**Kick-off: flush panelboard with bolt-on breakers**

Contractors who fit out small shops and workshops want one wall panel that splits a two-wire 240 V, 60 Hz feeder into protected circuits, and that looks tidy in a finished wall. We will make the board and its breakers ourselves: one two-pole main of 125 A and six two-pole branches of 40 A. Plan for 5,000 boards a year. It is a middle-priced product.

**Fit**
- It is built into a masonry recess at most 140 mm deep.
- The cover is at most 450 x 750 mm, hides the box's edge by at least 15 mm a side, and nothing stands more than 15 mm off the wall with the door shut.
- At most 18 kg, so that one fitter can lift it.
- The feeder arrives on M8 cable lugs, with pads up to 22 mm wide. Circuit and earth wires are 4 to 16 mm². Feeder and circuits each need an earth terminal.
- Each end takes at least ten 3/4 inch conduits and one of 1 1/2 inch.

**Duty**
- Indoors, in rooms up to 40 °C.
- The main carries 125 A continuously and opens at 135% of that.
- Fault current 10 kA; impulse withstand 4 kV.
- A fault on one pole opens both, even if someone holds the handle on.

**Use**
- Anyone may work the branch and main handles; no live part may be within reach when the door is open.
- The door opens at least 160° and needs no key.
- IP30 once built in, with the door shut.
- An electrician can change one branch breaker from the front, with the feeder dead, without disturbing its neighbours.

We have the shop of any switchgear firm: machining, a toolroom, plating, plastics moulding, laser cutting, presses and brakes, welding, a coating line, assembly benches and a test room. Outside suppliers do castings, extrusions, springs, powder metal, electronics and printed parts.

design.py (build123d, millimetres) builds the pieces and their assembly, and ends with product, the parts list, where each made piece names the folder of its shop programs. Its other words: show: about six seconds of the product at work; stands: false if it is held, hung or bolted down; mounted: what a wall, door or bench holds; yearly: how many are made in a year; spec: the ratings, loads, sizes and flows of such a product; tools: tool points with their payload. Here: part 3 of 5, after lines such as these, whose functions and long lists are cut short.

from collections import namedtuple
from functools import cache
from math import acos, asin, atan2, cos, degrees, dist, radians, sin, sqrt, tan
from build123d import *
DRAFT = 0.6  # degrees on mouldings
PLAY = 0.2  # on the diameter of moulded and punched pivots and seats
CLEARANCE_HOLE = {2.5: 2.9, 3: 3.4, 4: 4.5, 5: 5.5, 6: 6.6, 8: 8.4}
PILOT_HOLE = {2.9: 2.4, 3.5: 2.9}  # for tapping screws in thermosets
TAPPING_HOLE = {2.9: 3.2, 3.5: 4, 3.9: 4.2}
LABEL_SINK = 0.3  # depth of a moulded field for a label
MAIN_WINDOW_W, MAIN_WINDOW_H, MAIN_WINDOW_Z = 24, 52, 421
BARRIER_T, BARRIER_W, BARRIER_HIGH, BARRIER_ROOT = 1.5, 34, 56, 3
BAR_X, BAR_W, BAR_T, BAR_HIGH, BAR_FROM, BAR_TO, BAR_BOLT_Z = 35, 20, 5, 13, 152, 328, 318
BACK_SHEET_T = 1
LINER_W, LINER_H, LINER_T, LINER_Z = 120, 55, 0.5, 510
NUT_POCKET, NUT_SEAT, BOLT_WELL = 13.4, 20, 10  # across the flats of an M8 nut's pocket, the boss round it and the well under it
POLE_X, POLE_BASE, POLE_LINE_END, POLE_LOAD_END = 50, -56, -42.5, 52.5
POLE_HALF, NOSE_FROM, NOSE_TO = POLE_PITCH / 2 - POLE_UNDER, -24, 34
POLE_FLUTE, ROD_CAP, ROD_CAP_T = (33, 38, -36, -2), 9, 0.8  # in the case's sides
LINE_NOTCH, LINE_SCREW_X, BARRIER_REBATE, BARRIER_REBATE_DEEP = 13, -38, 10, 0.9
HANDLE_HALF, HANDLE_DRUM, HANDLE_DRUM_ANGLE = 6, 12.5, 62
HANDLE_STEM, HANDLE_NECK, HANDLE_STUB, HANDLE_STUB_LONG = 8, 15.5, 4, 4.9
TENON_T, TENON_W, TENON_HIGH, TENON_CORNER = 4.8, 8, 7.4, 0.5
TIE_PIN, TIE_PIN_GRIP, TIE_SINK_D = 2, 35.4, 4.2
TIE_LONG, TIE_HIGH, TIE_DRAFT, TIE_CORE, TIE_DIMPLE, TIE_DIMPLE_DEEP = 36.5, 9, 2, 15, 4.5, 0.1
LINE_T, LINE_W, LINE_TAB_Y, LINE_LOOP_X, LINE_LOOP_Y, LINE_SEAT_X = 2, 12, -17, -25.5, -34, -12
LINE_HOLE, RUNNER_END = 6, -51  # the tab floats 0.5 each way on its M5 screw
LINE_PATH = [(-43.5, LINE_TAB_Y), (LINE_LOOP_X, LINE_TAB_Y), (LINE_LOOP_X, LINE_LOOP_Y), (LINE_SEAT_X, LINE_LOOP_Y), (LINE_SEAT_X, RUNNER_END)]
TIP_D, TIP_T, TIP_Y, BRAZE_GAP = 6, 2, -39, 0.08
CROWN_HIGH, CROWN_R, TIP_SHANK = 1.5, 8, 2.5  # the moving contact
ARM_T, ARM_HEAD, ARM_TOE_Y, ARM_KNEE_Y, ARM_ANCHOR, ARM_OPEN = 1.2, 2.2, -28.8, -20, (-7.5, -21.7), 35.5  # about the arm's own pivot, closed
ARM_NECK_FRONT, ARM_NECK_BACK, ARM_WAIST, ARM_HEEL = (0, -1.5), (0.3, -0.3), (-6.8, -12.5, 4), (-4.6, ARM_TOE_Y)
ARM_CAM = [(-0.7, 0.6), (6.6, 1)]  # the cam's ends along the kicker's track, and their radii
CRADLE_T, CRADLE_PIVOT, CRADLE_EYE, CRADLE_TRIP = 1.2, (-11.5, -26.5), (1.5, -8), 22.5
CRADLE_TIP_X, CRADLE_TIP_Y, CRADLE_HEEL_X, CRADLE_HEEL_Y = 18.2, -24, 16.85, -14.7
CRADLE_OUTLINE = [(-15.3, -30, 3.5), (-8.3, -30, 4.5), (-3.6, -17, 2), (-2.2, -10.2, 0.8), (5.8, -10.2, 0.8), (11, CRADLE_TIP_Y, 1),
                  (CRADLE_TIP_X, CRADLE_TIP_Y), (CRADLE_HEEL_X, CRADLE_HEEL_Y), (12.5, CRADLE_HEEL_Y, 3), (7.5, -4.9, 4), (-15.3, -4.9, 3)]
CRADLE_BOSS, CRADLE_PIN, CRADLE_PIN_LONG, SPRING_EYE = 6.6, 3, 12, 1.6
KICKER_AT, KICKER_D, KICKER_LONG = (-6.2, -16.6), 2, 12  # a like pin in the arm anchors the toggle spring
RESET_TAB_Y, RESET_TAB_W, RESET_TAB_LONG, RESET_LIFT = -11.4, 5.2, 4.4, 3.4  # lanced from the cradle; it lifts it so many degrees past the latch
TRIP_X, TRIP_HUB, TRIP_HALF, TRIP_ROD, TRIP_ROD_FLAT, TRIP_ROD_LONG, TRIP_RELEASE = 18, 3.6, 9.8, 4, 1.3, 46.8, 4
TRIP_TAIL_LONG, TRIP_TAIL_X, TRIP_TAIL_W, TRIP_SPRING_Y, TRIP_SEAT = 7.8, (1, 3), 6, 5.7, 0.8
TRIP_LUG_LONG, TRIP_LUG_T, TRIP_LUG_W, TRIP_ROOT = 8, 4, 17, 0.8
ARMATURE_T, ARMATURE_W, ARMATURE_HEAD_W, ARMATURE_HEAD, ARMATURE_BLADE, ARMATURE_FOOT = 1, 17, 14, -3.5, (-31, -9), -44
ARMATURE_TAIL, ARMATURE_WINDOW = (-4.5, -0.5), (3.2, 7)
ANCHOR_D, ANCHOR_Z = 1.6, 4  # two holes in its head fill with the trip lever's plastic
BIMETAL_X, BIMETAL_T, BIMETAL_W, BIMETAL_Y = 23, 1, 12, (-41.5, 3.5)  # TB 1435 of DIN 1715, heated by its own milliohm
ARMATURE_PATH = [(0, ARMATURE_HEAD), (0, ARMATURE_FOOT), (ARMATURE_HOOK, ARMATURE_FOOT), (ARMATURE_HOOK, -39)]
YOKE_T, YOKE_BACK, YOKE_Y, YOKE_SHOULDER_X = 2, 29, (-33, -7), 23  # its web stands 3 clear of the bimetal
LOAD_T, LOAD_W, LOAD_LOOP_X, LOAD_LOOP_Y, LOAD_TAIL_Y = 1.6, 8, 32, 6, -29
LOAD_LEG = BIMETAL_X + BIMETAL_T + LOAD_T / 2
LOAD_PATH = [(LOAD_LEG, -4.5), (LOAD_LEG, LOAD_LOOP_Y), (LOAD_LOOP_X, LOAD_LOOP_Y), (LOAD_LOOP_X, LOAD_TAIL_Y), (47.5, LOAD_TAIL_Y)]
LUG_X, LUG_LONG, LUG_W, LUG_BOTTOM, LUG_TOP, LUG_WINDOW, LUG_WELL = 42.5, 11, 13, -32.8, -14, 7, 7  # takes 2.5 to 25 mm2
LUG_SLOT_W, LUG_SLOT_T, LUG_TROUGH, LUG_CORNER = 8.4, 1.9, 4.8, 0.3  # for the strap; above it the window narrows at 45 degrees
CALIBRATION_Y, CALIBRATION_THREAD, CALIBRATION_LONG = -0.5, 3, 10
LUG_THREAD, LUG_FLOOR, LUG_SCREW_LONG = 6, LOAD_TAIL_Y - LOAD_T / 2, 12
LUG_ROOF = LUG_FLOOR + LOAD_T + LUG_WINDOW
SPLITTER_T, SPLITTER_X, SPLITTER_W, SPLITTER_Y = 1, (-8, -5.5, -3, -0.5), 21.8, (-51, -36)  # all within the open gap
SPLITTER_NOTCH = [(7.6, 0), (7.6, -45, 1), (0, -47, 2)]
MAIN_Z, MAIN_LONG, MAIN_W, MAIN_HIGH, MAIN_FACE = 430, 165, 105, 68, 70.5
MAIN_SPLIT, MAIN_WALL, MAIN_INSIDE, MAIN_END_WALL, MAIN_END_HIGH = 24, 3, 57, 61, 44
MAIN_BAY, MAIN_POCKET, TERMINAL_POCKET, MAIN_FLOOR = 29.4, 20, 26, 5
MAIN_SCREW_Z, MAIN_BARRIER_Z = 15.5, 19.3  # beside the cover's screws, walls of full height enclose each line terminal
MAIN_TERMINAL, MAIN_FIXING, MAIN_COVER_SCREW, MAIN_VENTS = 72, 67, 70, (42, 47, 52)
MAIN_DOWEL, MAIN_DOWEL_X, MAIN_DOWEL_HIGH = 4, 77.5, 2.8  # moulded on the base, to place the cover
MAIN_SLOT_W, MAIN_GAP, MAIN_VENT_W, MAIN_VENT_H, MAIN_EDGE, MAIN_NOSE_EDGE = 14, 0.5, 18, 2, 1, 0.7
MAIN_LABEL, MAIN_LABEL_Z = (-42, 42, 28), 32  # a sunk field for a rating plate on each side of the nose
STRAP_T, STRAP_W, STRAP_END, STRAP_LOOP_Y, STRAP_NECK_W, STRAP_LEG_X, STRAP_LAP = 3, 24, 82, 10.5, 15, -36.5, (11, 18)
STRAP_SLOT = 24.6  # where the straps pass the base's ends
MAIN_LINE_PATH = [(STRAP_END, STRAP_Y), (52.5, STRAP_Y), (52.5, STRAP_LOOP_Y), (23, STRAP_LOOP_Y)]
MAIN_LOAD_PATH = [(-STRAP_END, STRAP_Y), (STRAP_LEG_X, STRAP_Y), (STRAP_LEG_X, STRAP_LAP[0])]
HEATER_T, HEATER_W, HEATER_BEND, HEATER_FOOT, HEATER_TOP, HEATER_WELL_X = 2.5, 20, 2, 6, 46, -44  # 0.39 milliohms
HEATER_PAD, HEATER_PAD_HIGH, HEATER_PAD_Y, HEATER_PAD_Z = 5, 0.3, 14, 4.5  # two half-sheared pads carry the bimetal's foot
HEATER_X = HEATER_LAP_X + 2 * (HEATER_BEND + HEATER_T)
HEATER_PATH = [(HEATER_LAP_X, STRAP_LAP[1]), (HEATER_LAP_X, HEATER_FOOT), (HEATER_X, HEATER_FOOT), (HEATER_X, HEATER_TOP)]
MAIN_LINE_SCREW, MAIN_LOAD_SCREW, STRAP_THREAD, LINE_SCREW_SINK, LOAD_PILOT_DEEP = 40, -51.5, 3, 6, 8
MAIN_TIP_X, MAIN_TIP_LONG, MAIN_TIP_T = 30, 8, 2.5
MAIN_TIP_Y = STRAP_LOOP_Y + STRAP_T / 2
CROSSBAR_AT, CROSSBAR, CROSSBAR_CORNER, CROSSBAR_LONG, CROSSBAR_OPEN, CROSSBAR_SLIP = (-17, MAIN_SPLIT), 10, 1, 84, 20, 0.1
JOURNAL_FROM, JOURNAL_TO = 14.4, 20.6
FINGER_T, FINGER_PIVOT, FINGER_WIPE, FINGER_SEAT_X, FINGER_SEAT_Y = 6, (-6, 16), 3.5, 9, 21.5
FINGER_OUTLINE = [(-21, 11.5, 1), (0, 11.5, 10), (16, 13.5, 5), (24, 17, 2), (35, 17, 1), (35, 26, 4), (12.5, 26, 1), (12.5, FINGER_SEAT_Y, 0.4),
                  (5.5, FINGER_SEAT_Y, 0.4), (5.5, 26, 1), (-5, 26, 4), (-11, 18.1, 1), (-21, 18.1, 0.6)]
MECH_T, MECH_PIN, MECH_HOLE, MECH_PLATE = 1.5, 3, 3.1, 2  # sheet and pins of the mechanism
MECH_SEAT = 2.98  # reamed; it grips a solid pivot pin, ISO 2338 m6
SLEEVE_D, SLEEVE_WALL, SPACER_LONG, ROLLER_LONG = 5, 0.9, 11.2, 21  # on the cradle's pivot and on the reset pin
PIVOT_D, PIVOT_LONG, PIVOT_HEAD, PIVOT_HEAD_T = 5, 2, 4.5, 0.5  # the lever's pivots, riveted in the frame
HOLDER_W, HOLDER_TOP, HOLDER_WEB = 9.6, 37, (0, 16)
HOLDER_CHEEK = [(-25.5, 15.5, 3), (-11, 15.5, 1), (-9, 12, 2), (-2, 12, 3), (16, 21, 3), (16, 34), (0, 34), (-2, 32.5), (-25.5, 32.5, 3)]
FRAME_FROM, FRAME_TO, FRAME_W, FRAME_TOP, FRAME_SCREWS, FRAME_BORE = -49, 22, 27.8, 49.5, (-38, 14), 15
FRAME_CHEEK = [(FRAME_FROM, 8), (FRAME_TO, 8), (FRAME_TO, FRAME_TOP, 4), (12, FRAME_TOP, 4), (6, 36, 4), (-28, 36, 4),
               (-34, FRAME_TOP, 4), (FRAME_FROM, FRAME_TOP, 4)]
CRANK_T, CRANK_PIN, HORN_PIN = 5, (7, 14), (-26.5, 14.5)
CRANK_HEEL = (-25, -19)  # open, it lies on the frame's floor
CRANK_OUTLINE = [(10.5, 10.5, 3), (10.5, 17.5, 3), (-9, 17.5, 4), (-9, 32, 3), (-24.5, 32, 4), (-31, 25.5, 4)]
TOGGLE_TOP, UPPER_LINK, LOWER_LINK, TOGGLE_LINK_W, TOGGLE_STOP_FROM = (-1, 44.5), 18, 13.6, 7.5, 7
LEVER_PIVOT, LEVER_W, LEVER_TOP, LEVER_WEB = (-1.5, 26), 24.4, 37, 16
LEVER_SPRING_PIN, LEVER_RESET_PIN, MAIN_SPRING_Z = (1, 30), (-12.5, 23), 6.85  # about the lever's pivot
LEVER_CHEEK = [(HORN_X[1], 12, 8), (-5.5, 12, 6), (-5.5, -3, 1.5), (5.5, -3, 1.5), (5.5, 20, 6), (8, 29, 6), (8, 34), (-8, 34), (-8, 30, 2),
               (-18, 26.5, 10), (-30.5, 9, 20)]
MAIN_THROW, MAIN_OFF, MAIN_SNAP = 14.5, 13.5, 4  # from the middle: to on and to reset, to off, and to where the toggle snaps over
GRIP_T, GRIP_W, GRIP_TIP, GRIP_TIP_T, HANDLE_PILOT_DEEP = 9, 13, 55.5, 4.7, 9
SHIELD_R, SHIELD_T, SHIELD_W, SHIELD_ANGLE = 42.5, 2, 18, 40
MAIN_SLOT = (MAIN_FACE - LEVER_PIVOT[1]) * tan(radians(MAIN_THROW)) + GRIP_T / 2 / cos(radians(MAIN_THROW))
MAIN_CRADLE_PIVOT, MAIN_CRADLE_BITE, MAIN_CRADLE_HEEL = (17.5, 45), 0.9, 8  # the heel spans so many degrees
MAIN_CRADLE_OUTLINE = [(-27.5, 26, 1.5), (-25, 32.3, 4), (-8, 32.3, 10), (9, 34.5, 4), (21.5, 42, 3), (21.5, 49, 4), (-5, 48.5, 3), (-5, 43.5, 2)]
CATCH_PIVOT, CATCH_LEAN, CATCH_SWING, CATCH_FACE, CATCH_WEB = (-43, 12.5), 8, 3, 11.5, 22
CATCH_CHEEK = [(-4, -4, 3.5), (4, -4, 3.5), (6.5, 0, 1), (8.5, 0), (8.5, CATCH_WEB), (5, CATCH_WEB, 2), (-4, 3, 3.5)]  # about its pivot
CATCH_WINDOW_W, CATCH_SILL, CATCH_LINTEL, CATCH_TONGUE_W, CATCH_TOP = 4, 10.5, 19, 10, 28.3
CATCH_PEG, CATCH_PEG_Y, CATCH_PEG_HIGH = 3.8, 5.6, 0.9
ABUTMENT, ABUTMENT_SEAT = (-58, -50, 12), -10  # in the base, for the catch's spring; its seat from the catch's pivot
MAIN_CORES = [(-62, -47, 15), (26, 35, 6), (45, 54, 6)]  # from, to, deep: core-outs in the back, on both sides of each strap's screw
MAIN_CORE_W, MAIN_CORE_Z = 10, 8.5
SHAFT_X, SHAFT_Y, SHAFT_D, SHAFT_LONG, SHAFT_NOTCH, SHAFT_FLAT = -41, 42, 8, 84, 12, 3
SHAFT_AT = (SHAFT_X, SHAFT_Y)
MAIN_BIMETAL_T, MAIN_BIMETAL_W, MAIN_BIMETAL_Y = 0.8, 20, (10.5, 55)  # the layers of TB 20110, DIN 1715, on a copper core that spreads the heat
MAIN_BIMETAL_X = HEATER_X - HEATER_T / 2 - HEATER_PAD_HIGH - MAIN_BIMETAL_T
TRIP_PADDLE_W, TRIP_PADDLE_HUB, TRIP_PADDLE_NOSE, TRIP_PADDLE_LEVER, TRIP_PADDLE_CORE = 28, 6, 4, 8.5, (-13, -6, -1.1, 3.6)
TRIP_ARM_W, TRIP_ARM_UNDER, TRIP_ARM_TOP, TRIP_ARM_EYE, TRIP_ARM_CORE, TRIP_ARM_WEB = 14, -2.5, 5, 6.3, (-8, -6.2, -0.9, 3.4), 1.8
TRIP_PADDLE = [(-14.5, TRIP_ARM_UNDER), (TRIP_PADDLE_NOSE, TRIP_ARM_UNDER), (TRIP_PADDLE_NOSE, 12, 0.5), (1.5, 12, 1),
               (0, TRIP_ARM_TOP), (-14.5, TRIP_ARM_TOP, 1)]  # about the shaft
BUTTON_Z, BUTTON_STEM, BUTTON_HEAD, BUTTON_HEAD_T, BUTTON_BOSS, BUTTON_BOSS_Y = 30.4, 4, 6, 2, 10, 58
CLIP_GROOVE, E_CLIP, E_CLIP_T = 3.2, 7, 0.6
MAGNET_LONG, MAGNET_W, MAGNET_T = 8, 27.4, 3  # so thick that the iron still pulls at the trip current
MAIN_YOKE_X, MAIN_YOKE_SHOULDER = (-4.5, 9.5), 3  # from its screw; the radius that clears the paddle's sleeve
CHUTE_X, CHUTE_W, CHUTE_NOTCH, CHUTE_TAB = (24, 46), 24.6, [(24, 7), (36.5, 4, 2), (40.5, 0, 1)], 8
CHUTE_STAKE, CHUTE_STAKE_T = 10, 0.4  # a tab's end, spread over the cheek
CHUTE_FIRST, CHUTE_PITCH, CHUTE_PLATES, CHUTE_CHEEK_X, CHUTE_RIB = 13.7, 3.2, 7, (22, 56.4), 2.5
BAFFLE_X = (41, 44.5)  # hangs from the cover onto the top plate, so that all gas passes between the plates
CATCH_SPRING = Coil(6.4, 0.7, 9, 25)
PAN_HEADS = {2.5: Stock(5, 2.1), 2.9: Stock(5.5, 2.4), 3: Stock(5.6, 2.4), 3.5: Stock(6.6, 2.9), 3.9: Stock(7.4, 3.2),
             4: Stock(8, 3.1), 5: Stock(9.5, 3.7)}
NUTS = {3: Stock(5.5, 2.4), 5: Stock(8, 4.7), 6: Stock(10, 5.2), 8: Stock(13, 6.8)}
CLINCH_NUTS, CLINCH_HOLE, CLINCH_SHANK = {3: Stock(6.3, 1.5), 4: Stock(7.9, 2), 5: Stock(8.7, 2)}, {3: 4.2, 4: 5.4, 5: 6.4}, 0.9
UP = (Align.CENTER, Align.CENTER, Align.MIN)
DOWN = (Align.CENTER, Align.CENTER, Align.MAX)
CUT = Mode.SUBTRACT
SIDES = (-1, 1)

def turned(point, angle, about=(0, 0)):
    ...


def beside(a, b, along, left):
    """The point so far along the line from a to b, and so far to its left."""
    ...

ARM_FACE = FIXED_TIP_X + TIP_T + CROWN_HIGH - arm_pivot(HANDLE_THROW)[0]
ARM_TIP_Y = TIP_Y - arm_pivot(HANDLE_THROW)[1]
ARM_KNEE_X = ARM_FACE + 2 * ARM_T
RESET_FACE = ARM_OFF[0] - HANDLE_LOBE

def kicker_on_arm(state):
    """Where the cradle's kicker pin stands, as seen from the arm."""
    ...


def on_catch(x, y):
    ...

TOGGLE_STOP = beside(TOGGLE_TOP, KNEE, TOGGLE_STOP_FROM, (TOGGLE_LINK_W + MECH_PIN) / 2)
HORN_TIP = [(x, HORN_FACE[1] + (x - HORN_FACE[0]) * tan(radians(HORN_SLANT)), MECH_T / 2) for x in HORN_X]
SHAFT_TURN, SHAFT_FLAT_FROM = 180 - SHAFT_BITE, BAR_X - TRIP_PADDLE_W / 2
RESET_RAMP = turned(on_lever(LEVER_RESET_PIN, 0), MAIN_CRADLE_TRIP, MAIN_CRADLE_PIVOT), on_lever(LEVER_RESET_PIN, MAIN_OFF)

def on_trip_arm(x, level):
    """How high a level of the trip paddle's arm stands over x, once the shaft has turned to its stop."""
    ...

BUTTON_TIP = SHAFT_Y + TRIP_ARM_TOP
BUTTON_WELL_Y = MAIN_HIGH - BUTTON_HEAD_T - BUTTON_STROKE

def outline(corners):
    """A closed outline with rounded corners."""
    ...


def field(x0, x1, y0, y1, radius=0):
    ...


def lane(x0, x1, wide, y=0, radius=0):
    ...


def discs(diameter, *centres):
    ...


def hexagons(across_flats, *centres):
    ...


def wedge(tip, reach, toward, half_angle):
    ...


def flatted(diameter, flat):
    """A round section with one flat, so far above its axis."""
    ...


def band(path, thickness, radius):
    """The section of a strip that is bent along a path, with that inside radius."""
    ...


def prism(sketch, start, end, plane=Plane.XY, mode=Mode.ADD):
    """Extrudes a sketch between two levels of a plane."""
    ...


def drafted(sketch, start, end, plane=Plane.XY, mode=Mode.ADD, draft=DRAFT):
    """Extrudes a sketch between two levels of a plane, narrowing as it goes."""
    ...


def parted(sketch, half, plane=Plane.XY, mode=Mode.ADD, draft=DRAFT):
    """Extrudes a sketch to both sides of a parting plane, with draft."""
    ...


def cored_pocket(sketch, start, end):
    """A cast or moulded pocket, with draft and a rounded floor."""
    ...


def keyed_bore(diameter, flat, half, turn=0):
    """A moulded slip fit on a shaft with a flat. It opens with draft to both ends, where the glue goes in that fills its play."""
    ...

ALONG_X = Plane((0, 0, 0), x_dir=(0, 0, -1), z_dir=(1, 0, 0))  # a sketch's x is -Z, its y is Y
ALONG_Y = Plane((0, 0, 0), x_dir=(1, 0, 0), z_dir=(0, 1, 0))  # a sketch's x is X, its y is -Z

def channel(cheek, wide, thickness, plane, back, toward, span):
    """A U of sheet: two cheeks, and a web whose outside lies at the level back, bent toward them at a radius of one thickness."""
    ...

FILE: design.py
def make_handle_tie():
    """A cap that is riveted on the tenons of two handles; its open side is Y = 0."""
    with BuildPart() as tie:
        drafted(lane(-HANDLE_STEM / 2, HANDLE_STEM / 2, TIE_LONG, radius=1), 0, TIE_HIGH, ALONG_Y, draft=TIE_DRAFT)
        fillet(tie.edges().group_by(Axis.Y)[-1], 0.5)
        with BuildSketch(mode=Mode.PRIVATE) as sockets:
            RectangleRounded(TENON_T, TIE_CORE, TENON_CORNER)
            with GridLocations(0, 2 * POLE_HALF, 1, 2):
                RectangleRounded(TENON_T + PLAY, TENON_W + 2 * PLAY, TENON_CORNER + PLAY / 4)
        drafted(sockets.sketch, 0, TENON_HIGH + PLAY, ALONG_Y, CUT)
        fillet(tie.edges().filter_by_position(Axis.Y, TENON_HIGH, TENON_HIGH + 2 * PLAY), 0.4)
        prism(discs(TIE_DIMPLE, (0, 0)), TIE_HIGH - TIE_DIMPLE_DEEP, TIE_HIGH, ALONG_Y, CUT)
        with Locations((0, TENON_HIGH / 2)):
            Hole((TIE_PIN + PLAY) / 2)
        for end in SIDES:
            cored_pocket(discs(TIE_SINK_D, (0, TENON_HIGH / 2)), end * TIE_LONG / 2, end * TIE_PIN_GRIP / 2)
    return tie.part


def arm_leg():
    """The kicker meets its cam when the cradle falls, or well past the snap on the way to off, and so prises welded contacts apart."""
    cam = [(*beside(kicker_on_arm("off"), kicker_on_arm("tripped"), along, KICKER_D / 2), radius) for along, radius in ARM_CAM]
    with BuildSketch() as leg:
        add(outline([ARM_NECK_FRONT, *cam, ARM_WAIST, (ARM_KNEE_X, ARM_KNEE_Y), (ARM_KNEE_X, ARM_TOE_Y), (*ARM_HEEL, 1), ARM_NECK_BACK]))
        Circle(ARM_HEAD)
    return leg.sketch


def make_contact_arm():
    """Two legs with round heads straddle spring and cradle; the web carries the contact, and shields the spring's anchor from the arc."""
    with BuildPart() as arm:
        channel(arm_leg(), 2 * HANDLE_HALF, ARM_T, Plane.ZX, ARM_FACE, 1, (ARM_TOE_Y, ARM_KNEE_Y))
        prism(discs(TIP_SHANK, (0, ARM_TIP_Y)), ARM_FACE, ARM_FACE + ARM_T, ALONG_X, CUT)
        with Locations(ARM_ANCHOR):
            Hole(KICKER_D / 2)
    return arm.part


def make_moving_contact():
    """A crowned head that is brazed on the arm's web and placed by its shank; it rolls on the fixed contact as the arm rocks."""
    with BuildPart() as tip:
        with BuildSketch(Plane.XZ):
            add(field(0, TIP_D / 2, 0, 2 * CROWN_HIGH))
            add(discs(2 * CROWN_R, (0, CROWN_HIGH - CROWN_R)), mode=Mode.INTERSECT)
        revolve()
        Cylinder((TIP_SHANK - BRAZE_GAP) / 2, ARM_T, align=DOWN)
    return tip.part


def make_fixed_contact():
    with BuildPart() as tip:
        Cylinder(TIP_D / 2, TIP_T, align=UP)
    return tip.part


def make_line_strap():
    """The bolt-on tab (M5) and the fixed contact's seat. The current comes down to the contact and goes back up the arm:

    that loop blows the arc outward, along the strap's end and into the splitters.
    """
    with BuildPart() as strap:
        prism(band(LINE_PATH, LINE_T, LINE_T), -LINE_W / 2, LINE_W / 2)
        prism(discs(LINE_HOLE, (LINE_SCREW_X, 0)), POLE_BASE, 0, ALONG_Y, CUT)
    return strap.part


def make_cradle():
    """Holds the spring's upper hook while its tip lies in the armature's window; its heel trips the other pole, and the handle resets it by the tab."""
    root = RESET_FACE - CRADLE_T / 2
    with BuildPart() as cradle:
        with BuildSketch():
            add(outline(CRADLE_OUTLINE))
            for diameter, centre in ((CRADLE_PIN + PLAY, CRADLE_PIVOT), (SPRING_EYE, CRADLE_EYE), (KICKER_D, KICKER_AT)):
                add(discs(diameter, centre), mode=CUT)
            add(lane(root - RESET_TAB_LONG, root, RESET_TAB_W, RESET_TAB_Y), mode=CUT)
        extrude(amount=CRADLE_T / 2, both=True)
        prism(lane(RESET_FACE - CRADLE_T, RESET_FACE, RESET_TAB_W, RESET_TAB_Y), -CRADLE_T / 2, RESET_TAB_LONG)
    return cradle.part


def make_armature():
    """Latch and magnetic trip in one; the bimetal pulls on the hook at its end."""
    right = [*[(ARMATURE_W / 2, y, 0.6) for y in ARMATURE_BLADE], *[(ARMATURE_HEAD_W / 2, y, 0.6) for y in (ARMATURE_BLADE[1], ARMATURE_HEAD)]]
    with BuildPart() as armature:
        prism(band(ARMATURE_PATH, ARMATURE_T, ARMATURE_T), *ARMATURE_TAIL)
        with BuildSketch(ALONG_X):
            add(outline(right + [(-z, y, radius) for z, y, radius in reversed(right)]))
        extrude(amount=ARMATURE_T / 2, both=True)
        prism(discs(ANCHOR_D, *[(side * ANCHOR_Z, (ARMATURE_HEAD - TRIP_LUG_LONG) / 2) for side in SIDES]), -ARMATURE_T, ARMATURE_T, ALONG_X, CUT)
        wide, high = ARMATURE_WINDOW
        prism(field(-wide / 2, wide / 2, CRADLE_TIP_Y, CRADLE_TIP_Y + high, 0.5), -ARMATURE_T, ARMATURE_T, ALONG_X, CUT)
    return armature.part


def make_trip_lever():
    """An insulating hub that is moulded over the armature's head; its tail carries the return spring.

    It is keyed on the rod's flat. Epoxy fills the play and sets with both poles latched, so that their armatures move as one.
    """
    lug = field(-TRIP_LUG_T / 2, TRIP_LUG_T / 2, -TRIP_LUG_LONG, 0, 0.8)
    tail = field(*TRIP_TAIL_X, 0, TRIP_TAIL_LONG, 0.5)
    with BuildPart() as lever:
        parted(discs(2 * TRIP_HUB, (0, 0)), TRIP_HALF)
        for blade, wide in ((lug, TRIP_LUG_W), (tail, TRIP_TAIL_W)):
            with BuildSketch(mode=Mode.PRIVATE) as section:
                Circle(TRIP_HUB)
                add(blade)
                fillet(section.vertices().filter_by(lambda v: abs(v.Y) > PLAY).sort_by_distance((0, 0, 0))[:2], TRIP_ROOT)
            parted(section.sketch, wide / 2)
        keyed_bore(TRIP_ROD, TRIP_ROD_FLAT, TRIP_HALF)
        add(make_armature(), mode=CUT)
    return lever.part


def make_trip_rod():
    with BuildPart() as rod:
        prism(flatted(TRIP_ROD, TRIP_ROD_FLAT), -TRIP_ROD_LONG / 2, TRIP_ROD_LONG / 2)
    return rod.part


def make_rod_cap():
    """Shuts the trip rod's bore in each outer side of a breaker."""
    with BuildPart() as cap:
        Cylinder(ROD_CAP / 2, ROD_CAP_T, align=UP)
    return cap.part


def make_bimetal():
    with BuildPart() as strip:
        prism(field(-BIMETAL_W / 2, BIMETAL_W / 2, *BIMETAL_Y, 0.5), BIMETAL_X, BIMETAL_X + BIMETAL_T, ALONG_X)
        prism(discs(CLEARANCE_HOLE[CALIBRATION_THREAD], (0, CALIBRATION_Y)), BIMETAL_X, LOAD_LEG, ALONG_X, CUT)
    return strip.part


def yoke_cheek(back, play=0):
    """Its pole is slanted, so that the armature closes flat on it; two shoulders bear on the case against the pull."""
    ends = [[(back + play, web + side * play), (YOKE_SHOULDER_X - play, web + side * play, 0.9), (YOKE_SHOULDER_X - play, pole + side * play, 0.9),
             (TRIP_X + ARMATURE_T / 2 - pole * tan(radians(TRIP_RELEASE)), pole + side * play, 1)]
            for side, web, pole in zip(SIDES, YOKE_Y, ARMATURE_BLADE)]
    return outline(ends[0] + ends[1][::-1])


def make_yoke():
    """Closes a short circuit's field round the bimetal. It is seated in the case, so that the bimetal bends freely within it."""
    with BuildPart() as yoke:
        channel(yoke_cheek(YOKE_BACK - 2 * YOKE_T), ARMATURE_W, YOKE_T, Plane.ZX, YOKE_BACK, -1, YOKE_Y)
    return yoke.part


def make_load_strap():
    """The calibration screw runs in the loop's inner leg, with its head captive: tightened, the pole trips sooner, and slackened, later."""
    with BuildPart() as strap:
        prism(band(LOAD_PATH, LOAD_T, LOAD_T), -LOAD_W / 2, LOAD_W / 2)
        prism(discs(CALIBRATION_THREAD, (0, CALIBRATION_Y)), BIMETAL_X, LUG_X, ALONG_X, CUT)
        prism(discs(CALIBRATION_THREAD + PLAY, (0, CALIBRATION_Y)), LOAD_LEG + LOAD_T, LUG_X, ALONG_X, CUT)
    return strap.part


def lug_section():
    """The trough over the strap matches the screw's chamfer, and gathers all strands under its point."""
    lip = LUG_FLOOR + LUG_SLOT_T
    right = [(LUG_SLOT_W / 2, LUG_FLOOR), (LUG_SLOT_W / 2, lip), (LUG_TROUGH / 2, lip),
             (LUG_WINDOW / 2, lip + (LUG_WINDOW - LUG_TROUGH) / 2), (LUG_WINDOW / 2, LUG_ROOF)]
    with BuildSketch() as section:
        add(field(-LUG_W / 2, LUG_W / 2, LUG_BOTTOM, LUG_TOP, 1))
        add(outline([(side * x, y, LUG_CORNER) for side in SIDES for x, y in right[::side]]), mode=CUT)
    return section.sketch


def make_lug():
    with BuildPart() as lug:
        prism(lug_section(), -LUG_LONG / 2, LUG_LONG / 2, ALONG_X)
        prism(discs(LUG_THREAD, (0, 0)), LUG_ROOF, LUG_TOP, ALONG_Y, CUT)
    return lug.part


def make_arc_splitter():
    with BuildPart() as plate:
        with BuildSketch(ALONG_X):
            add(field(-SPLITTER_W / 2, SPLITTER_W / 2, *SPLITTER_Y, 0.5))
            add(outline(SPLITTER_NOTCH + [(-z, *rest) for z, *rest in SPLITTER_NOTCH[1::-1]]), mode=CUT)
        extrude(amount=SPLITTER_T)
    return plate.part


# ======== Main breaker: two poles in the outer bays, the toggle in the middle one

BAYS = (-BAR_X, 0, BAR_X)
PARTITIONS = (-BAR_X / 2, BAR_X / 2)
MAIN_TERMINALS = [(end * MAIN_TERMINAL, side * BAR_X) for end in SIDES for side in SIDES]
MAIN_COVER_SCREWS = [(end * MAIN_COVER_SCREW, side * MAIN_SCREW_Z) for end in SIDES for side in SIDES]
MAIN_DOWELS = [(end * MAIN_DOWEL_X, z) for end, z in zip(SIDES, PARTITIONS)]
STRAP_SEAT, CONTACT_SEAT = MAIN_SPLIT - STRAP_T, MAIN_TIP_Y - STRAP_T
YOKE_SEAT = STRAP_SEAT - MAGNET_T
CATCH_SPRING_ENDS = [on_catch(x, CATCH_PEG_Y) for x in (ABUTMENT_SEAT, CATCH_FACE - MECH_T)]
MAIN_CALIBRATION_Y = SHAFT_Y + TRIP_PADDLE_LEVER
SHAFT_PASS = TRIP_PADDLE_HUB + MAIN_GAP


def main_core_outs():
    """Pockets in the base's back: under the straps' seats, and for the heads of the frame's and the line straps' screws."""
    for start, end, deep in MAIN_CORES:
        for z in (pole * BAR_X + side * MAIN_CORE_Z for pole in SIDES for side in SIDES):
            drafted(lane(start, end, MAIN_CORE_W, z, 2), 0, deep, ALONG_Y, CUT)
    prism(discs(PAN_HEADS[3].across + 1, *[(x, 0) for x in FRAME_SCREWS]), 0, MAIN_FLOOR / 2, ALONG_Y, CUT)
    drafted(discs(PAN_HEADS[STRAP_THREAD].across + 1, *[(MAIN_LINE_SCREW, side * BAR_X) for side in SIDES]), 0, LINE_SCREW_SINK, ALONG_Y, CUT)


def make_main_base():
    _, spring_y = on_catch(ABUTMENT_SEAT, CATCH_PEG_Y)
    with BuildPart() as base:
        drafted(lane(-MAIN_LONG / 2, MAIN_LONG / 2, MAIN_W, radius=2), MAIN_SPLIT, 0, ALONG_Y)
        drafted(lane(-MAIN_INSIDE, MAIN_INSIDE, MAIN_BAY, radius=1), MAIN_SPLIT, MAIN_FLOOR, ALONG_Y, CUT)
        drafted(lane(*ABUTMENT, radius=1), MAIN_FLOOR, MAIN_SPLIT, ALONG_Y)
        with BuildPart(mode=CUT):
            drafted(lane(-MAIN_INSIDE, 0, CATCH_SPRING.outside + 2 * PLAY), MAIN_SPLIT, spring_y - CATCH_SPRING.outside / 2 - PLAY, ALONG_Y)
            prism(flat(CATCH_PIVOT, CATCH_LEAN) * lane(ABUTMENT_SEAT, 0, 2 * MAIN_SPLIT), -MAIN_BAY, MAIN_BAY, mode=Mode.INTERSECT)
        for z in (-BAR_X, BAR_X):
            # seats for the yoke and the fixed contact, and between them room for heater and finger
            drafted(lane(-MAIN_INSIDE, 0, MAIN_BAY, z, 0.6), MAIN_SPLIT, YOKE_SEAT, ALONG_Y, CUT)
            drafted(lane(CHUTE_CHEEK_X[0] - PLAY, MAIN_INSIDE, MAIN_BAY, z, 0.4), MAIN_SPLIT, CONTACT_SEAT, ALONG_Y, CUT)
            drafted(lane(HEATER_WELL_X, CHUTE_CHEEK_X[0] + 1, MAIN_BAY - 2 * CHUTE_RIB, z, 0.6), MAIN_SPLIT, MAIN_WALL, ALONG_Y, CUT)
            for end in SIDES:
                prism(lane(*sorted((end * (MAIN_INSIDE - 1), end * MAIN_LONG)), STRAP_SLOT, z), STRAP_SEAT, MAIN_SPLIT, ALONG_Y, CUT)
            prism(discs(CLEARANCE_HOLE[STRAP_THREAD], (MAIN_LINE_SCREW, z)), 0, CONTACT_SEAT, ALONG_Y, CUT)
            prism(discs(PILOT_HOLE[2.9], (MAIN_LOAD_SCREW, z)), YOKE_SEAT - LOAD_PILOT_DEEP, YOKE_SEAT, ALONG_Y, CUT)
        # the terminal nuts are captive under the straps, over a well for the bolt's end
        drafted(hexagons(NUT_POCKET, *MAIN_TERMINALS), STRAP_SEAT, STRAP_SEAT - NUTS[8].high - PLAY, ALONG_Y, CUT)
        drafted(discs(BOLT_WELL, *MAIN_TERMINALS), STRAP_SEAT, MAIN_FLOOR, ALONG_Y, CUT)
        for end in SIDES:
            drafted(lane(*sorted((end * MAIN_END_WALL, end * MAIN_LONG)), MAIN_POCKET, radius=1), MAIN_SPLIT, MAIN_FLOOR, ALONG_Y, CUT)
            prism(discs(CLEARANCE_HOLE[4], (end * MAIN_FIXING, 0)), 0, MAIN_FLOOR, ALONG_Y, CUT)
        for z in PARTITIONS:  # tongues shut the slots by which the cover passes the trip paddles' sleeves
            drafted(lane(SHAFT_X - SHAFT_PASS + PLAY, SHAFT_X + SHAFT_PASS - PLAY, BAR_X - MAIN_BAY - 1, z, 0.6), MAIN_SPLIT, SHAFT_Y - SHAFT_PASS, ALONG_Y)
        prism(discs(CROSSBAR + PLAY, CROSSBAR_AT), -BAR_X, BAR_X, mode=CUT)
        for side in SIDES:
            prism(discs(FRAME_BORE, CROSSBAR_AT), side * (BAR_X - MAIN_BAY / 2), side * BAR_X, mode=CUT)
        prism(discs(PILOT_HOLE[3.5], *MAIN_COVER_SCREWS), MAIN_SPLIT - 13, MAIN_SPLIT, ALONG_Y, CUT)
        drafted(discs(MAIN_DOWEL, *MAIN_DOWELS), MAIN_SPLIT, MAIN_SPLIT + MAIN_DOWEL_HIGH, ALONG_Y, draft=5)
        prism(discs(CLEARANCE_HOLE[3], *[(x, 0) for x in FRAME_SCREWS]), 0, MAIN_FLOOR, ALONG_Y, CUT)
        main_core_outs()
    return base.part


def make_back_sheet():
    """Insulates the heads of the mechanism's screws from the earthed pedestal."""
    with BuildPart() as sheet:
        with BuildSketch():
            RectangleRounded(MAIN_W, MAIN_LONG, 2)
            with GridLocations(0, 2 * MAIN_FIXING, 1, 2):
                Circle(CLEARANCE_HOLE[4] / 2, mode=CUT)
        extrude(amount=BACK_SHEET_T)
    return sheet.part


def make_arc_liner():
    """Glued behind the dead front, over the main breaker's line terminals and vents."""
    with BuildPart() as liner:
        prism(lane(-LINER_W / 2, LINER_W / 2, LINER_H, radius=3), 0, LINER_T)
    return liner.part


def shield_vault():
    """The room for the handle's shield in the cover's roof."""
    with BuildPart() as vault:
        drafted(lane(-MAIN_INSIDE, MAIN_INSIDE, SHIELD_W + 2 * MAIN_GAP), MAIN_HIGH - MAIN_WALL, MAIN_FACE, ALONG_Y)
        prism(discs(2 * (SHIELD_R + MAIN_GAP), LEVER_PIVOT), -SHIELD_W, SHIELD_W, mode=Mode.INTERSECT)
    return vault.part


def make_main_cover():
    nose = [MAIN_WINDOW_Z - MAIN_Z + end * (MAIN_WINDOW_H / 2 - MAIN_GAP) for end in SIDES]
    with BuildPart() as cover:
        drafted(lane(-MAIN_LONG / 2, MAIN_LONG / 2, MAIN_W, radius=2), MAIN_SPLIT, MAIN_HIGH, ALONG_Y)
        for end in SIDES:
            span = sorted((end * MAIN_END_WALL, end * MAIN_LONG))
            drafted(lane(*span, 2 * (MAIN_BARRIER_Z if end > 0 else MAIN_W)), MAIN_HIGH, MAIN_END_HIGH, ALONG_Y, CUT)
            for z in BAYS:  # terminal pockets
                drafted(lane(*span, TERMINAL_POCKET if z else MAIN_POCKET + 1, z), MAIN_HIGH, MAIN_SPLIT, ALONG_Y, CUT)
        fillet(cover.edges().group_by(Axis.Y)[-1], MAIN_EDGE)
        drafted(lane(*nose, MAIN_WINDOW_W - 2 * MAIN_GAP, radius=1), MAIN_HIGH, MAIN_FACE, ALONG_Y)
        fillet(cover.edges().group_by(Axis.Y)[-1], MAIN_NOSE_EDGE)
        for side in SIDES:
            drafted(lane(*MAIN_LABEL, side * MAIN_LABEL_Z, 1.5), MAIN_HIGH, MAIN_HIGH - LABEL_SINK, ALONG_Y, CUT)
        for z in BAYS:
            drafted(lane(-MAIN_INSIDE - MAIN_GAP, MAIN_INSIDE + MAIN_GAP, MAIN_BAY, z, 1), MAIN_SPLIT, MAIN_HIGH - MAIN_WALL, ALONG_Y, CUT)
        add(shield_vault(), mode=CUT)
        # the trip button's guide, and the well that stops its head
        drafted(lane(-MAIN_INSIDE - 2, MAIN_LOAD_SCREW + BUTTON_BOSS / 2, BUTTON_BOSS, -BUTTON_Z, 1), MAIN_HIGH - MAIN_WALL, BUTTON_BOSS_Y, ALONG_Y)
        prism(discs(BUTTON_STEM + PLAY, (MAIN_LOAD_SCREW, -BUTTON_Z)), BUTTON_BOSS_Y, MAIN_HIGH, ALONG_Y, CUT)
        drafted(discs(BUTTON_HEAD + 3 * PLAY, (MAIN_LOAD_SCREW, -BUTTON_Z)), MAIN_HIGH, BUTTON_WELL_Y, ALONG_Y, CUT)
        drafted(lane(LEVER_PIVOT[0] - MAIN_SLOT, LEVER_PIVOT[0] + MAIN_SLOT, MAIN_SLOT_W), MAIN_FACE, MAIN_HIGH - MAIN_WALL, ALONG_Y, CUT)
        drafted(lane(SHAFT_X - SHAFT_PASS, SHAFT_X + SHAFT_PASS, 2 * BAR_X), MAIN_SPLIT, SHAFT_Y + SHAFT_PASS, ALONG_Y, CUT)
        prism(discs(CROSSBAR + PLAY, CROSSBAR_AT), -BAR_X, BAR_X, mode=CUT)
        drafted(discs(TAPPING_HOLE[3.5], *MAIN_COVER_SCREWS), MAIN_SPLIT, MAIN_END_HIGH, ALONG_Y, CUT, -DRAFT)
        drafted(discs(MAIN_DOWEL + PLAY, *MAIN_DOWELS), MAIN_SPLIT, MAIN_SPLIT + MAIN_DOWEL_HIGH + PLAY, ALONG_Y, CUT)
        for z in (-BAR_X, BAR_X):  # arc gas leaves upward, behind the dead front
            drafted(lane(*BAFFLE_X, CHUTE_W - PLAY, z, 0.6), MAIN_HIGH - MAIN_WALL, CHUTE_Y[-1] + MECH_T + 2 * PLAY, ALONG_Y)
            for y in MAIN_VENTS:
                drafted(lane(z - MAIN_VENT_W / 2, z + MAIN_VENT_W / 2, MAIN_VENT_H, y), MAIN_END_WALL + 1, MAIN_INSIDE - 1, ALONG_X, CUT)
    return cover.part


def make_trip_button():
    """Tries the release without a current: its round end presses one trip paddle's arm. Z is the height in the breaker."""
    with BuildPart() as button:
        prism(discs(BUTTON_STEM, (0, 0)), BUTTON_TIP + BUTTON_STEM / 2, MAIN_HIGH)
        prism(discs(BUTTON_HEAD, (0, 0)), MAIN_HIGH - BUTTON_HEAD_T, MAIN_HIGH)
        fillet(button.edges().group_by(Axis.Z)[-1], 0.5)
        with Locations((0, 0, BUTTON_TIP + BUTTON_STEM / 2)):
            Sphere(BUTTON_STEM / 2)
        with BuildSketch(Plane.XY.offset(BUTTON_BOSS_Y - E_CLIP_T)):
            Circle(BUTTON_STEM)
            Circle(CLIP_GROOVE / 2, mode=CUT)
        extrude(amount=E_CLIP_T + PLAY / 2, mode=CUT)
    return button.part


def main_handle_moulding():
    """Grip, shield and a foot that straddles the lever's web; the origin is the lever's pivot."""
    root = (MAIN_FACE - LEVER_PIVOT[1]) / cos(radians(MAIN_THROW)) + GRIP_T / 2 * tan(radians(MAIN_THROW))
    foot = LEVER_WEB / 2 + SHIELD_T
    with BuildPart() as handle:
        with BuildSketch(mode=Mode.PRIVATE) as shield:
            Circle(SHIELD_R)
            Circle(SHIELD_R - SHIELD_T, mode=CUT)
            add(wedge((0, 0), SHIELD_R, 90, SHIELD_ANGLE), mode=Mode.INTERSECT)
        parted(shield.sketch, SHIELD_W / 2)
        right = [(foot, LEVER_TOP - MECH_T), (foot, SHIELD_R - SHIELD_T), (GRIP_T / 2, SHIELD_R - SHIELD_T / 2),
                 (GRIP_T / 2, root), (GRIP_TIP_T / 2, GRIP_TIP, 1)]
        saddle = [(side * (LEVER_WEB + PLAY) / 2, y) for side, y in ((-1, LEVER_TOP - MECH_T), (-1, LEVER_TOP), (1, LEVER_TOP), (1, LEVER_TOP - MECH_T))]
        parted(outline(right + [(-x, *rest) for x, *rest in reversed(right)] + saddle), GRIP_W / 2)
    return handle.part


def make_main_handle():
    with BuildPart() as handle:
        add(main_handle_moulding())
        prism(discs(PILOT_HOLE[2.9], (0, 0)), 0, LEVER_TOP + HANDLE_PILOT_DEEP, ALONG_Y, CUT)
    return handle.part


def make_handle_lever():
    """A horned fork with two cross pins: on one the main springs pull it onto its pivots, and a roller on the other resets the cradle."""
    with BuildPart() as lever:
        with BuildSketch(mode=Mode.PRIVATE) as cheek:
            add(outline(LEVER_CHEEK + HORN_TIP))
            SlotCenterPoint((0, -PIVOT_D), (0, 0), PIVOT_D + PLAY, mode=CUT)
            add(discs(MECH_PIN, LEVER_SPRING_PIN), mode=CUT)
            add(discs(MECH_SEAT, LEVER_RESET_PIN), mode=CUT)
        channel(cheek.sketch, LEVER_W, MECH_T, ALONG_X, LEVER_TOP, -1, (-LEVER_WEB / 2, LEVER_WEB / 2))
        prism(discs(TAPPING_HOLE[2.9], (0, 0)), 0, LEVER_TOP, ALONG_Y, CUT)
    return lever.part


def lever_pivot_blank(tail=PIVOT_HEAD_T * (PIVOT_HEAD / MECH_PIN) ** 2):
    with BuildPart() as pin:
        Cylinder(PIVOT_D / 2, PIVOT_LONG, align=UP)
        Cylinder(MECH_PIN / 2, MECH_T + tail, align=DOWN)
    return pin.part


def make_lever_pivot_pin():
    """A shouldered stud: the lever rocks on its head, and its tail is spun over outside the frame."""
    with BuildPart() as pin:
        add(lever_pivot_blank(tail=0))
        prism(discs(PIVOT_HEAD, (0, 0)), -MECH_T - PIVOT_HEAD_T, -MECH_T)
    return pin.part

def make_mechanism_frame():
    with BuildPart() as frame:
        with BuildSketch(mode=Mode.PRIVATE) as cheek:
            add(outline(FRAME_CHEEK))
            add(discs(MECH_SEAT, CATCH_PIVOT, MAIN_CRADLE_PIVOT), mode=CUT)
            add(discs(MECH_HOLE, LEVER_PIVOT), mode=CUT)
            add(discs(FRAME_BORE, CROSSBAR_AT), mode=CUT)
            add(discs(SHAFT_D + PLAY, SHAFT_AT), mode=CUT)
        channel(cheek.sketch, FRAME_W, MECH_T, ALONG_X, MAIN_FLOOR, 1, (FRAME_FROM, FRAME_TO))
        prism(discs(CLINCH_HOLE[3], *[(x, 0) for x in FRAME_SCREWS]), MAIN_FLOOR, MAIN_FLOOR + MECH_T, ALONG_Y, CUT)
    return frame.part


def make_main_cradle():
    """Carries the toggle's upper end. Its tip lies in the catch's window, and the reset roller runs on the ramp of its back."""
    tip = on_catch(CATCH_FACE - MAIN_CRADLE_BITE, CATCH_LINTEL)
    back = [(*beside(*RESET_RAMP, along, SLEEVE_D / 2), MECH_PLATE) for along in (-SLEEVE_D / 2, dist(*RESET_RAMP) + MECH_PIN)]
    tail = [(*on_catch(CATCH_FACE + MECH_T, CATCH_LINTEL), 1), tip, (*turned(tip, MAIN_CRADLE_HEEL, MAIN_CRADLE_PIVOT), 1)]
    with BuildPart() as cradle:
        with BuildSketch():
            add(outline(MAIN_CRADLE_OUTLINE + back + tail))
            for diameter, centre in ((MECH_HOLE, MAIN_CRADLE_PIVOT), (MECH_SEAT, TOGGLE_TOP), (MECH_SEAT, TOGGLE_STOP)):
                add(discs(diameter, centre), mode=CUT)
        extrude(amount=MECH_PLATE / 2, both=True)
    return cradle.part


def sleeve(long):
    with BuildPart() as tube:
        Cylinder(SLEEVE_D / 2, long)
        Hole(SLEEVE_D / 2 - SLEEVE_WALL)
    return tube.part


def make_cradle_spacer():
    """One on each side keeps the main cradle in the middle of its pin."""
    return sleeve(SPACER_LONG)


def make_reset_roller():
    return sleeve(ROLLER_LONG)


def make_main_catch():
    """The cradle pulls up in its window, and so leans its tongue on the trip shaft; the origin is its pivot."""
    back, peg = CATCH_FACE - MECH_T, discs(CATCH_PEG, (0, CATCH_PEG_Y))
    with BuildPart() as catch:
        channel(outline(CATCH_CHEEK), LEVER_W, MECH_T, Plane.ZX, CATCH_FACE, -1, (0, CATCH_WEB))
        Hole(MECH_HOLE / 2)
        prism(field(-CATCH_TONGUE_W / 2, CATCH_TONGUE_W / 2, 0, CATCH_TOP, 1), back, CATCH_FACE, ALONG_X)
        prism(field(-CATCH_WINDOW_W / 2, CATCH_WINDOW_W / 2, CATCH_SILL, CATCH_LINTEL, 0.75), back, CATCH_FACE, ALONG_X, CUT)
        prism(peg, back - CATCH_PEG_HIGH, back, ALONG_X)  # half-sheared, to seat the spring
        prism(peg, CATCH_FACE - CATCH_PEG_HIGH, CATCH_FACE, ALONG_X, CUT)
    return catch.part


def toggle_link(long, thickness, knee_hole):
    with BuildPart() as link:
        with BuildSketch():
            with Locations((long / 2, 0)):
                SlotCenterToCenter(long, TOGGLE_LINK_W)
            Circle(knee_hole / 2, mode=CUT)
            add(discs(MECH_HOLE, (long, 0)), mode=CUT)
        extrude(amount=thickness / 2, both=True)
    return link.part


def make_upper_link():
    return toggle_link(UPPER_LINK, MECH_T, MECH_SEAT)


def make_lower_link():
    return toggle_link(LOWER_LINK, MECH_PLATE, MECH_HOLE)


def crossbar_square():
    with BuildSketch() as square:
        with Locations(CROSSBAR_AT):
            RectangleRounded(CROSSBAR + CROSSBAR_SLIP, CROSSBAR + CROSSBAR_SLIP, CROSSBAR_CORNER)
    return square.sketch


def crank_blank():
    heel = [(*turned((x, MAIN_FLOOR + MECH_T), -CROSSBAR_OPEN, CROSSBAR_AT), 1) for x in CRANK_HEEL]
    with BuildPart() as crank:
        with BuildSketch():
            add(outline(CRANK_OUTLINE + heel))
            add(crossbar_square(), mode=CUT)
            add(discs(MECH_PIN, HORN_PIN), mode=CUT)
        extrude(amount=CRANK_T / 2, both=True)
    return crank.part


def make_crank():
    with BuildPart() as crank:
        add(crank_blank())
        with Locations(CRANK_PIN):
            Hole(MECH_SEAT / 2)
    return crank.part


def make_crossbar():
    """A square insulating bar, moulded on its diagonal, with two journals that lie in the partitions."""
    with BuildPart() as bar:
        with BuildSketch():
            RectangleRounded(CROSSBAR, CROSSBAR, CROSSBAR_CORNER, rotation=45)
        extrude(amount=CROSSBAR_LONG / 2, both=True)
        for side in SIDES:
            prism(discs(2 * CROSSBAR, (0, 0)), side * JOURNAL_FROM, side * JOURNAL_TO, mode=CUT)
        Cylinder(CROSSBAR / 2 - PLAY / 4, 2 * JOURNAL_TO)
        chamfer(bar.edges().group_by(Axis.Z)[0] + bar.edges().group_by(Axis.Z)[-1], 1)
    return bar.part


def make_finger_holder():
    with BuildPart() as holder:
        with BuildSketch(mode=Mode.PRIVATE) as cheek:
            add(outline(HOLDER_CHEEK))
            add(crossbar_square(), mode=CUT)
            add(discs(MECH_SEAT, FINGER_PIVOT), mode=CUT)
        channel(cheek.sketch, HOLDER_W, MECH_T, ALONG_X, HOLDER_TOP, -1, HOLDER_WEB)
    return holder.part


def make_contact_finger():
    with BuildPart() as finger:
        with BuildSketch():
            add(outline(FINGER_OUTLINE))
            add(discs(MECH_HOLE, FINGER_PIVOT), mode=CUT)
        extrude(amount=FINGER_T / 2, both=True)
    return finger.part


def make_main_tip():
    with BuildPart() as tip:
        prism(lane(-MAIN_TIP_LONG / 2, MAIN_TIP_LONG / 2, FINGER_T, radius=1.3), 0, MAIN_TIP_T, ALONG_Y)
    return tip.part


def terminal_strap(path, terminal, screw, screw_hole):
    """Its outer end takes an M8 cable lug or a bar up to 24 wide."""
    with BuildPart() as strap:
        prism(band(path, STRAP_T, STRAP_T), -STRAP_W / 2, STRAP_W / 2)
        prism(discs(CLEARANCE_HOLE[8], (terminal, 0)), 0, MAIN_SPLIT, ALONG_Y, CUT)
        prism(discs(screw_hole, (screw, 0)), 0, MAIN_SPLIT, ALONG_Y, CUT)
    return strap.part


def make_main_line_strap():
    """Tapped M3 for a screw from the back, so that no head stands in the arc's way."""
    return terminal_strap(MAIN_LINE_PATH, MAIN_TERMINAL, MAIN_LINE_SCREW, STRAP_THREAD)


def make_main_load_strap():
    with BuildPart() as strap:
        add(terminal_strap(MAIN_LOAD_PATH, -MAIN_TERMINAL, MAIN_LOAD_SCREW, TAPPING_HOLE[2.9]))
        for side in SIDES:  # narrowed through the yoke
            prism(lane(-MAIN_INSIDE - 1, 0, STRAP_W, side * (STRAP_NECK_W + STRAP_W) / 2, 1.5), 0, MAIN_SPLIT, ALONG_Y, CUT)
    return strap.part


def make_main_heater():
    """Brazed behind the load strap's leg, it stands clear of yoke and case. The whole current runs down its long leg, along the bimetal."""
    pads = discs(HEATER_PAD, *[(side * HEATER_PAD_Z, HEATER_PAD_Y) for side in SIDES])
    face, back = (HEATER_X + side * HEATER_T / 2 for side in SIDES)
    with BuildPart() as heater:
        prism(band(HEATER_PATH, HEATER_T, HEATER_BEND), -HEATER_W / 2, HEATER_W / 2)
        prism(pads, face - HEATER_PAD_HIGH, face, ALONG_X)
        prism(pads, back - HEATER_PAD_HIGH, back, ALONG_X, CUT)
    return heater.part


def make_main_bimetal():
    """Its foot is brazed on the heater's pads; the rest stands free, close along the heater, and bends away toward the trip paddle."""
    with BuildPart() as strip:
        shape = field(-MAIN_BIMETAL_W / 2, MAIN_BIMETAL_W / 2, *MAIN_BIMETAL_Y, 1)
        prism(shape, MAIN_BIMETAL_X, MAIN_BIMETAL_X + MAIN_BIMETAL_T, ALONG_X)
        prism(discs(MECH_HOLE, (0, MAIN_CALIBRATION_Y)), MAIN_BIMETAL_X, 0, ALONG_X, CUT)
    return strip.part


MAIN_ARMATURE_Y = SHAFT_Y + TRIP_ARM_UNDER - MAGNET_T


def make_main_yoke():
    """Its poles are slanted, so that the armature closes flat on them."""
    pole = [(x, on_trip_arm(MAIN_LOAD_SCREW + x, TRIP_ARM_UNDER - MAGNET_T), radius) for x, radius in zip(MAIN_YOKE_X, (MAGNET_T / 2, MAIN_YOKE_SHOULDER))]
    with BuildPart() as yoke:
        channel(outline([(x, STRAP_SEAT + MAGNET_T) for x in MAIN_YOKE_X] + pole[::-1]), MAGNET_W, MAGNET_T, ALONG_X, YOKE_SEAT, 1, MAIN_YOKE_X)
        prism(discs(TAPPING_HOLE[2.9], (0, 0)), 0, MAIN_SPLIT, ALONG_Y, CUT)
    return yoke.part


def make_main_armature():
    with BuildPart() as armature:
        with BuildSketch(ALONG_Y):
            RectangleRounded(MAGNET_LONG, MAGNET_W, 2)
            Circle(TAPPING_HOLE[2.9] / 2, mode=CUT)
        extrude(amount=MAGNET_T)
    return armature.part


def make_right_trip_paddle():
    """The bimetal's calibration screw pushes its nose, the armature pulls its arm; its sleeve insulates the trip shaft all the way through the partition.

    It is keyed and glued on the shaft's flat, between the flat's shoulder and the cover's wall.
    """
    sleeve_end = FRAME_W / 2 + MAIN_GAP - BAR_X
    with BuildPart() as paddle:
        with BuildSketch(mode=Mode.PRIVATE) as section:
            Circle(TRIP_ARM_EYE)
            add(outline(TRIP_PADDLE))
            fillet(section.vertices().filter_by(lambda v: abs(v.Y) > PLAY).sort_by_distance((0, 0, 0))[:4], TRIP_ROOT)
        parted(section.sketch, TRIP_ARM_W / 2)
        for end in (sleeve_end, TRIP_PADDLE_W / 2):
            drafted(discs(2 * TRIP_PADDLE_HUB, (0, 0)), 0, end)
        keyed_bore(SHAFT_D, SHAFT_FLAT, TRIP_PADDLE_W / 2, SHAFT_TURN)
        drafted(discs(SHAFT_D + 3 * PLAY, (0, 0)), -TRIP_PADDLE_W / 2, sleeve_end, mode=CUT, draft=-DRAFT)
        for side in SIDES:
            cored_pocket(field(*TRIP_PADDLE_CORE, 0.8), side * TRIP_ARM_W / 2, side * TAPPING_HOLE[2.9])
            cored_pocket(field(*TRIP_ARM_CORE, 0.7), side * TRIP_ARM_W / 2, side * TRIP_ARM_WEB / 2)
        prism(discs(PILOT_HOLE[2.9], (MAIN_LOAD_SCREW - SHAFT_X, 0)), -TRIP_PADDLE_HUB, TRIP_PADDLE_HUB, ALONG_Y, CUT)
    return paddle.part


def make_left_trip_paddle():
    with BuildPart() as paddle:
        mirror(make_right_trip_paddle(), about=Plane.XY)
    return paddle.part


def make_trip_shaft():
    """Flats for the paddles, and a half round in the middle: a small turn lets the catch's tongue pass."""
    with BuildPart() as shaft:
        Cylinder(SHAFT_D / 2, SHAFT_LONG)
        for side in SIDES:
            prism(field(-SHAFT_D, SHAFT_D, SHAFT_FLAT, SHAFT_D), side * SHAFT_FLAT_FROM, side * SHAFT_LONG, mode=CUT)
        prism(field(-SHAFT_D, SHAFT_D, 0, SHAFT_D), -SHAFT_NOTCH / 2, SHAFT_NOTCH / 2, mode=CUT)
    return shaft.part


CHUTE_Y = [CHUTE_FIRST + k * CHUTE_PITCH for k in range(CHUTE_PLATES)]
CHUTE_TABS, CHUTE_STAKES, CHUTE_SLOTS = ([(sum(CHUTE_X) + end * long) / 2 for end in SIDES] for long in (CHUTE_TAB, CHUTE_STAKE, CHUTE_TAB + PLAY))
CHUTE_OVER = CHUTE_W + 2 * BARRIER_T


def chute_plate_blank(tail=CHUTE_STAKE_T * CHUTE_STAKE / CHUTE_TAB):
    with BuildPart() as plate:
        with BuildSketch(ALONG_Y):
            add(lane(*CHUTE_X, CHUTE_W, radius=1))
            add(lane(*CHUTE_TABS, CHUTE_OVER + 2 * tail))
            add(outline(CHUTE_NOTCH + [(x, -y, *radius) for x, y, *radius in CHUTE_NOTCH[1::-1]]), mode=CUT)
        extrude(amount=MECH_T)
    return plate.part


def make_chute_plate():
    """Its two tabs are staked over the cheeks."""
    with BuildPart() as plate:
        add(chute_plate_blank(tail=0))
        for side in SIDES:
            prism(lane(*CHUTE_STAKES, CHUTE_STAKE_T, side * (CHUTE_OVER + CHUTE_STAKE_T) / 2), 0, MECH_T, ALONG_Y)
    return plate.part
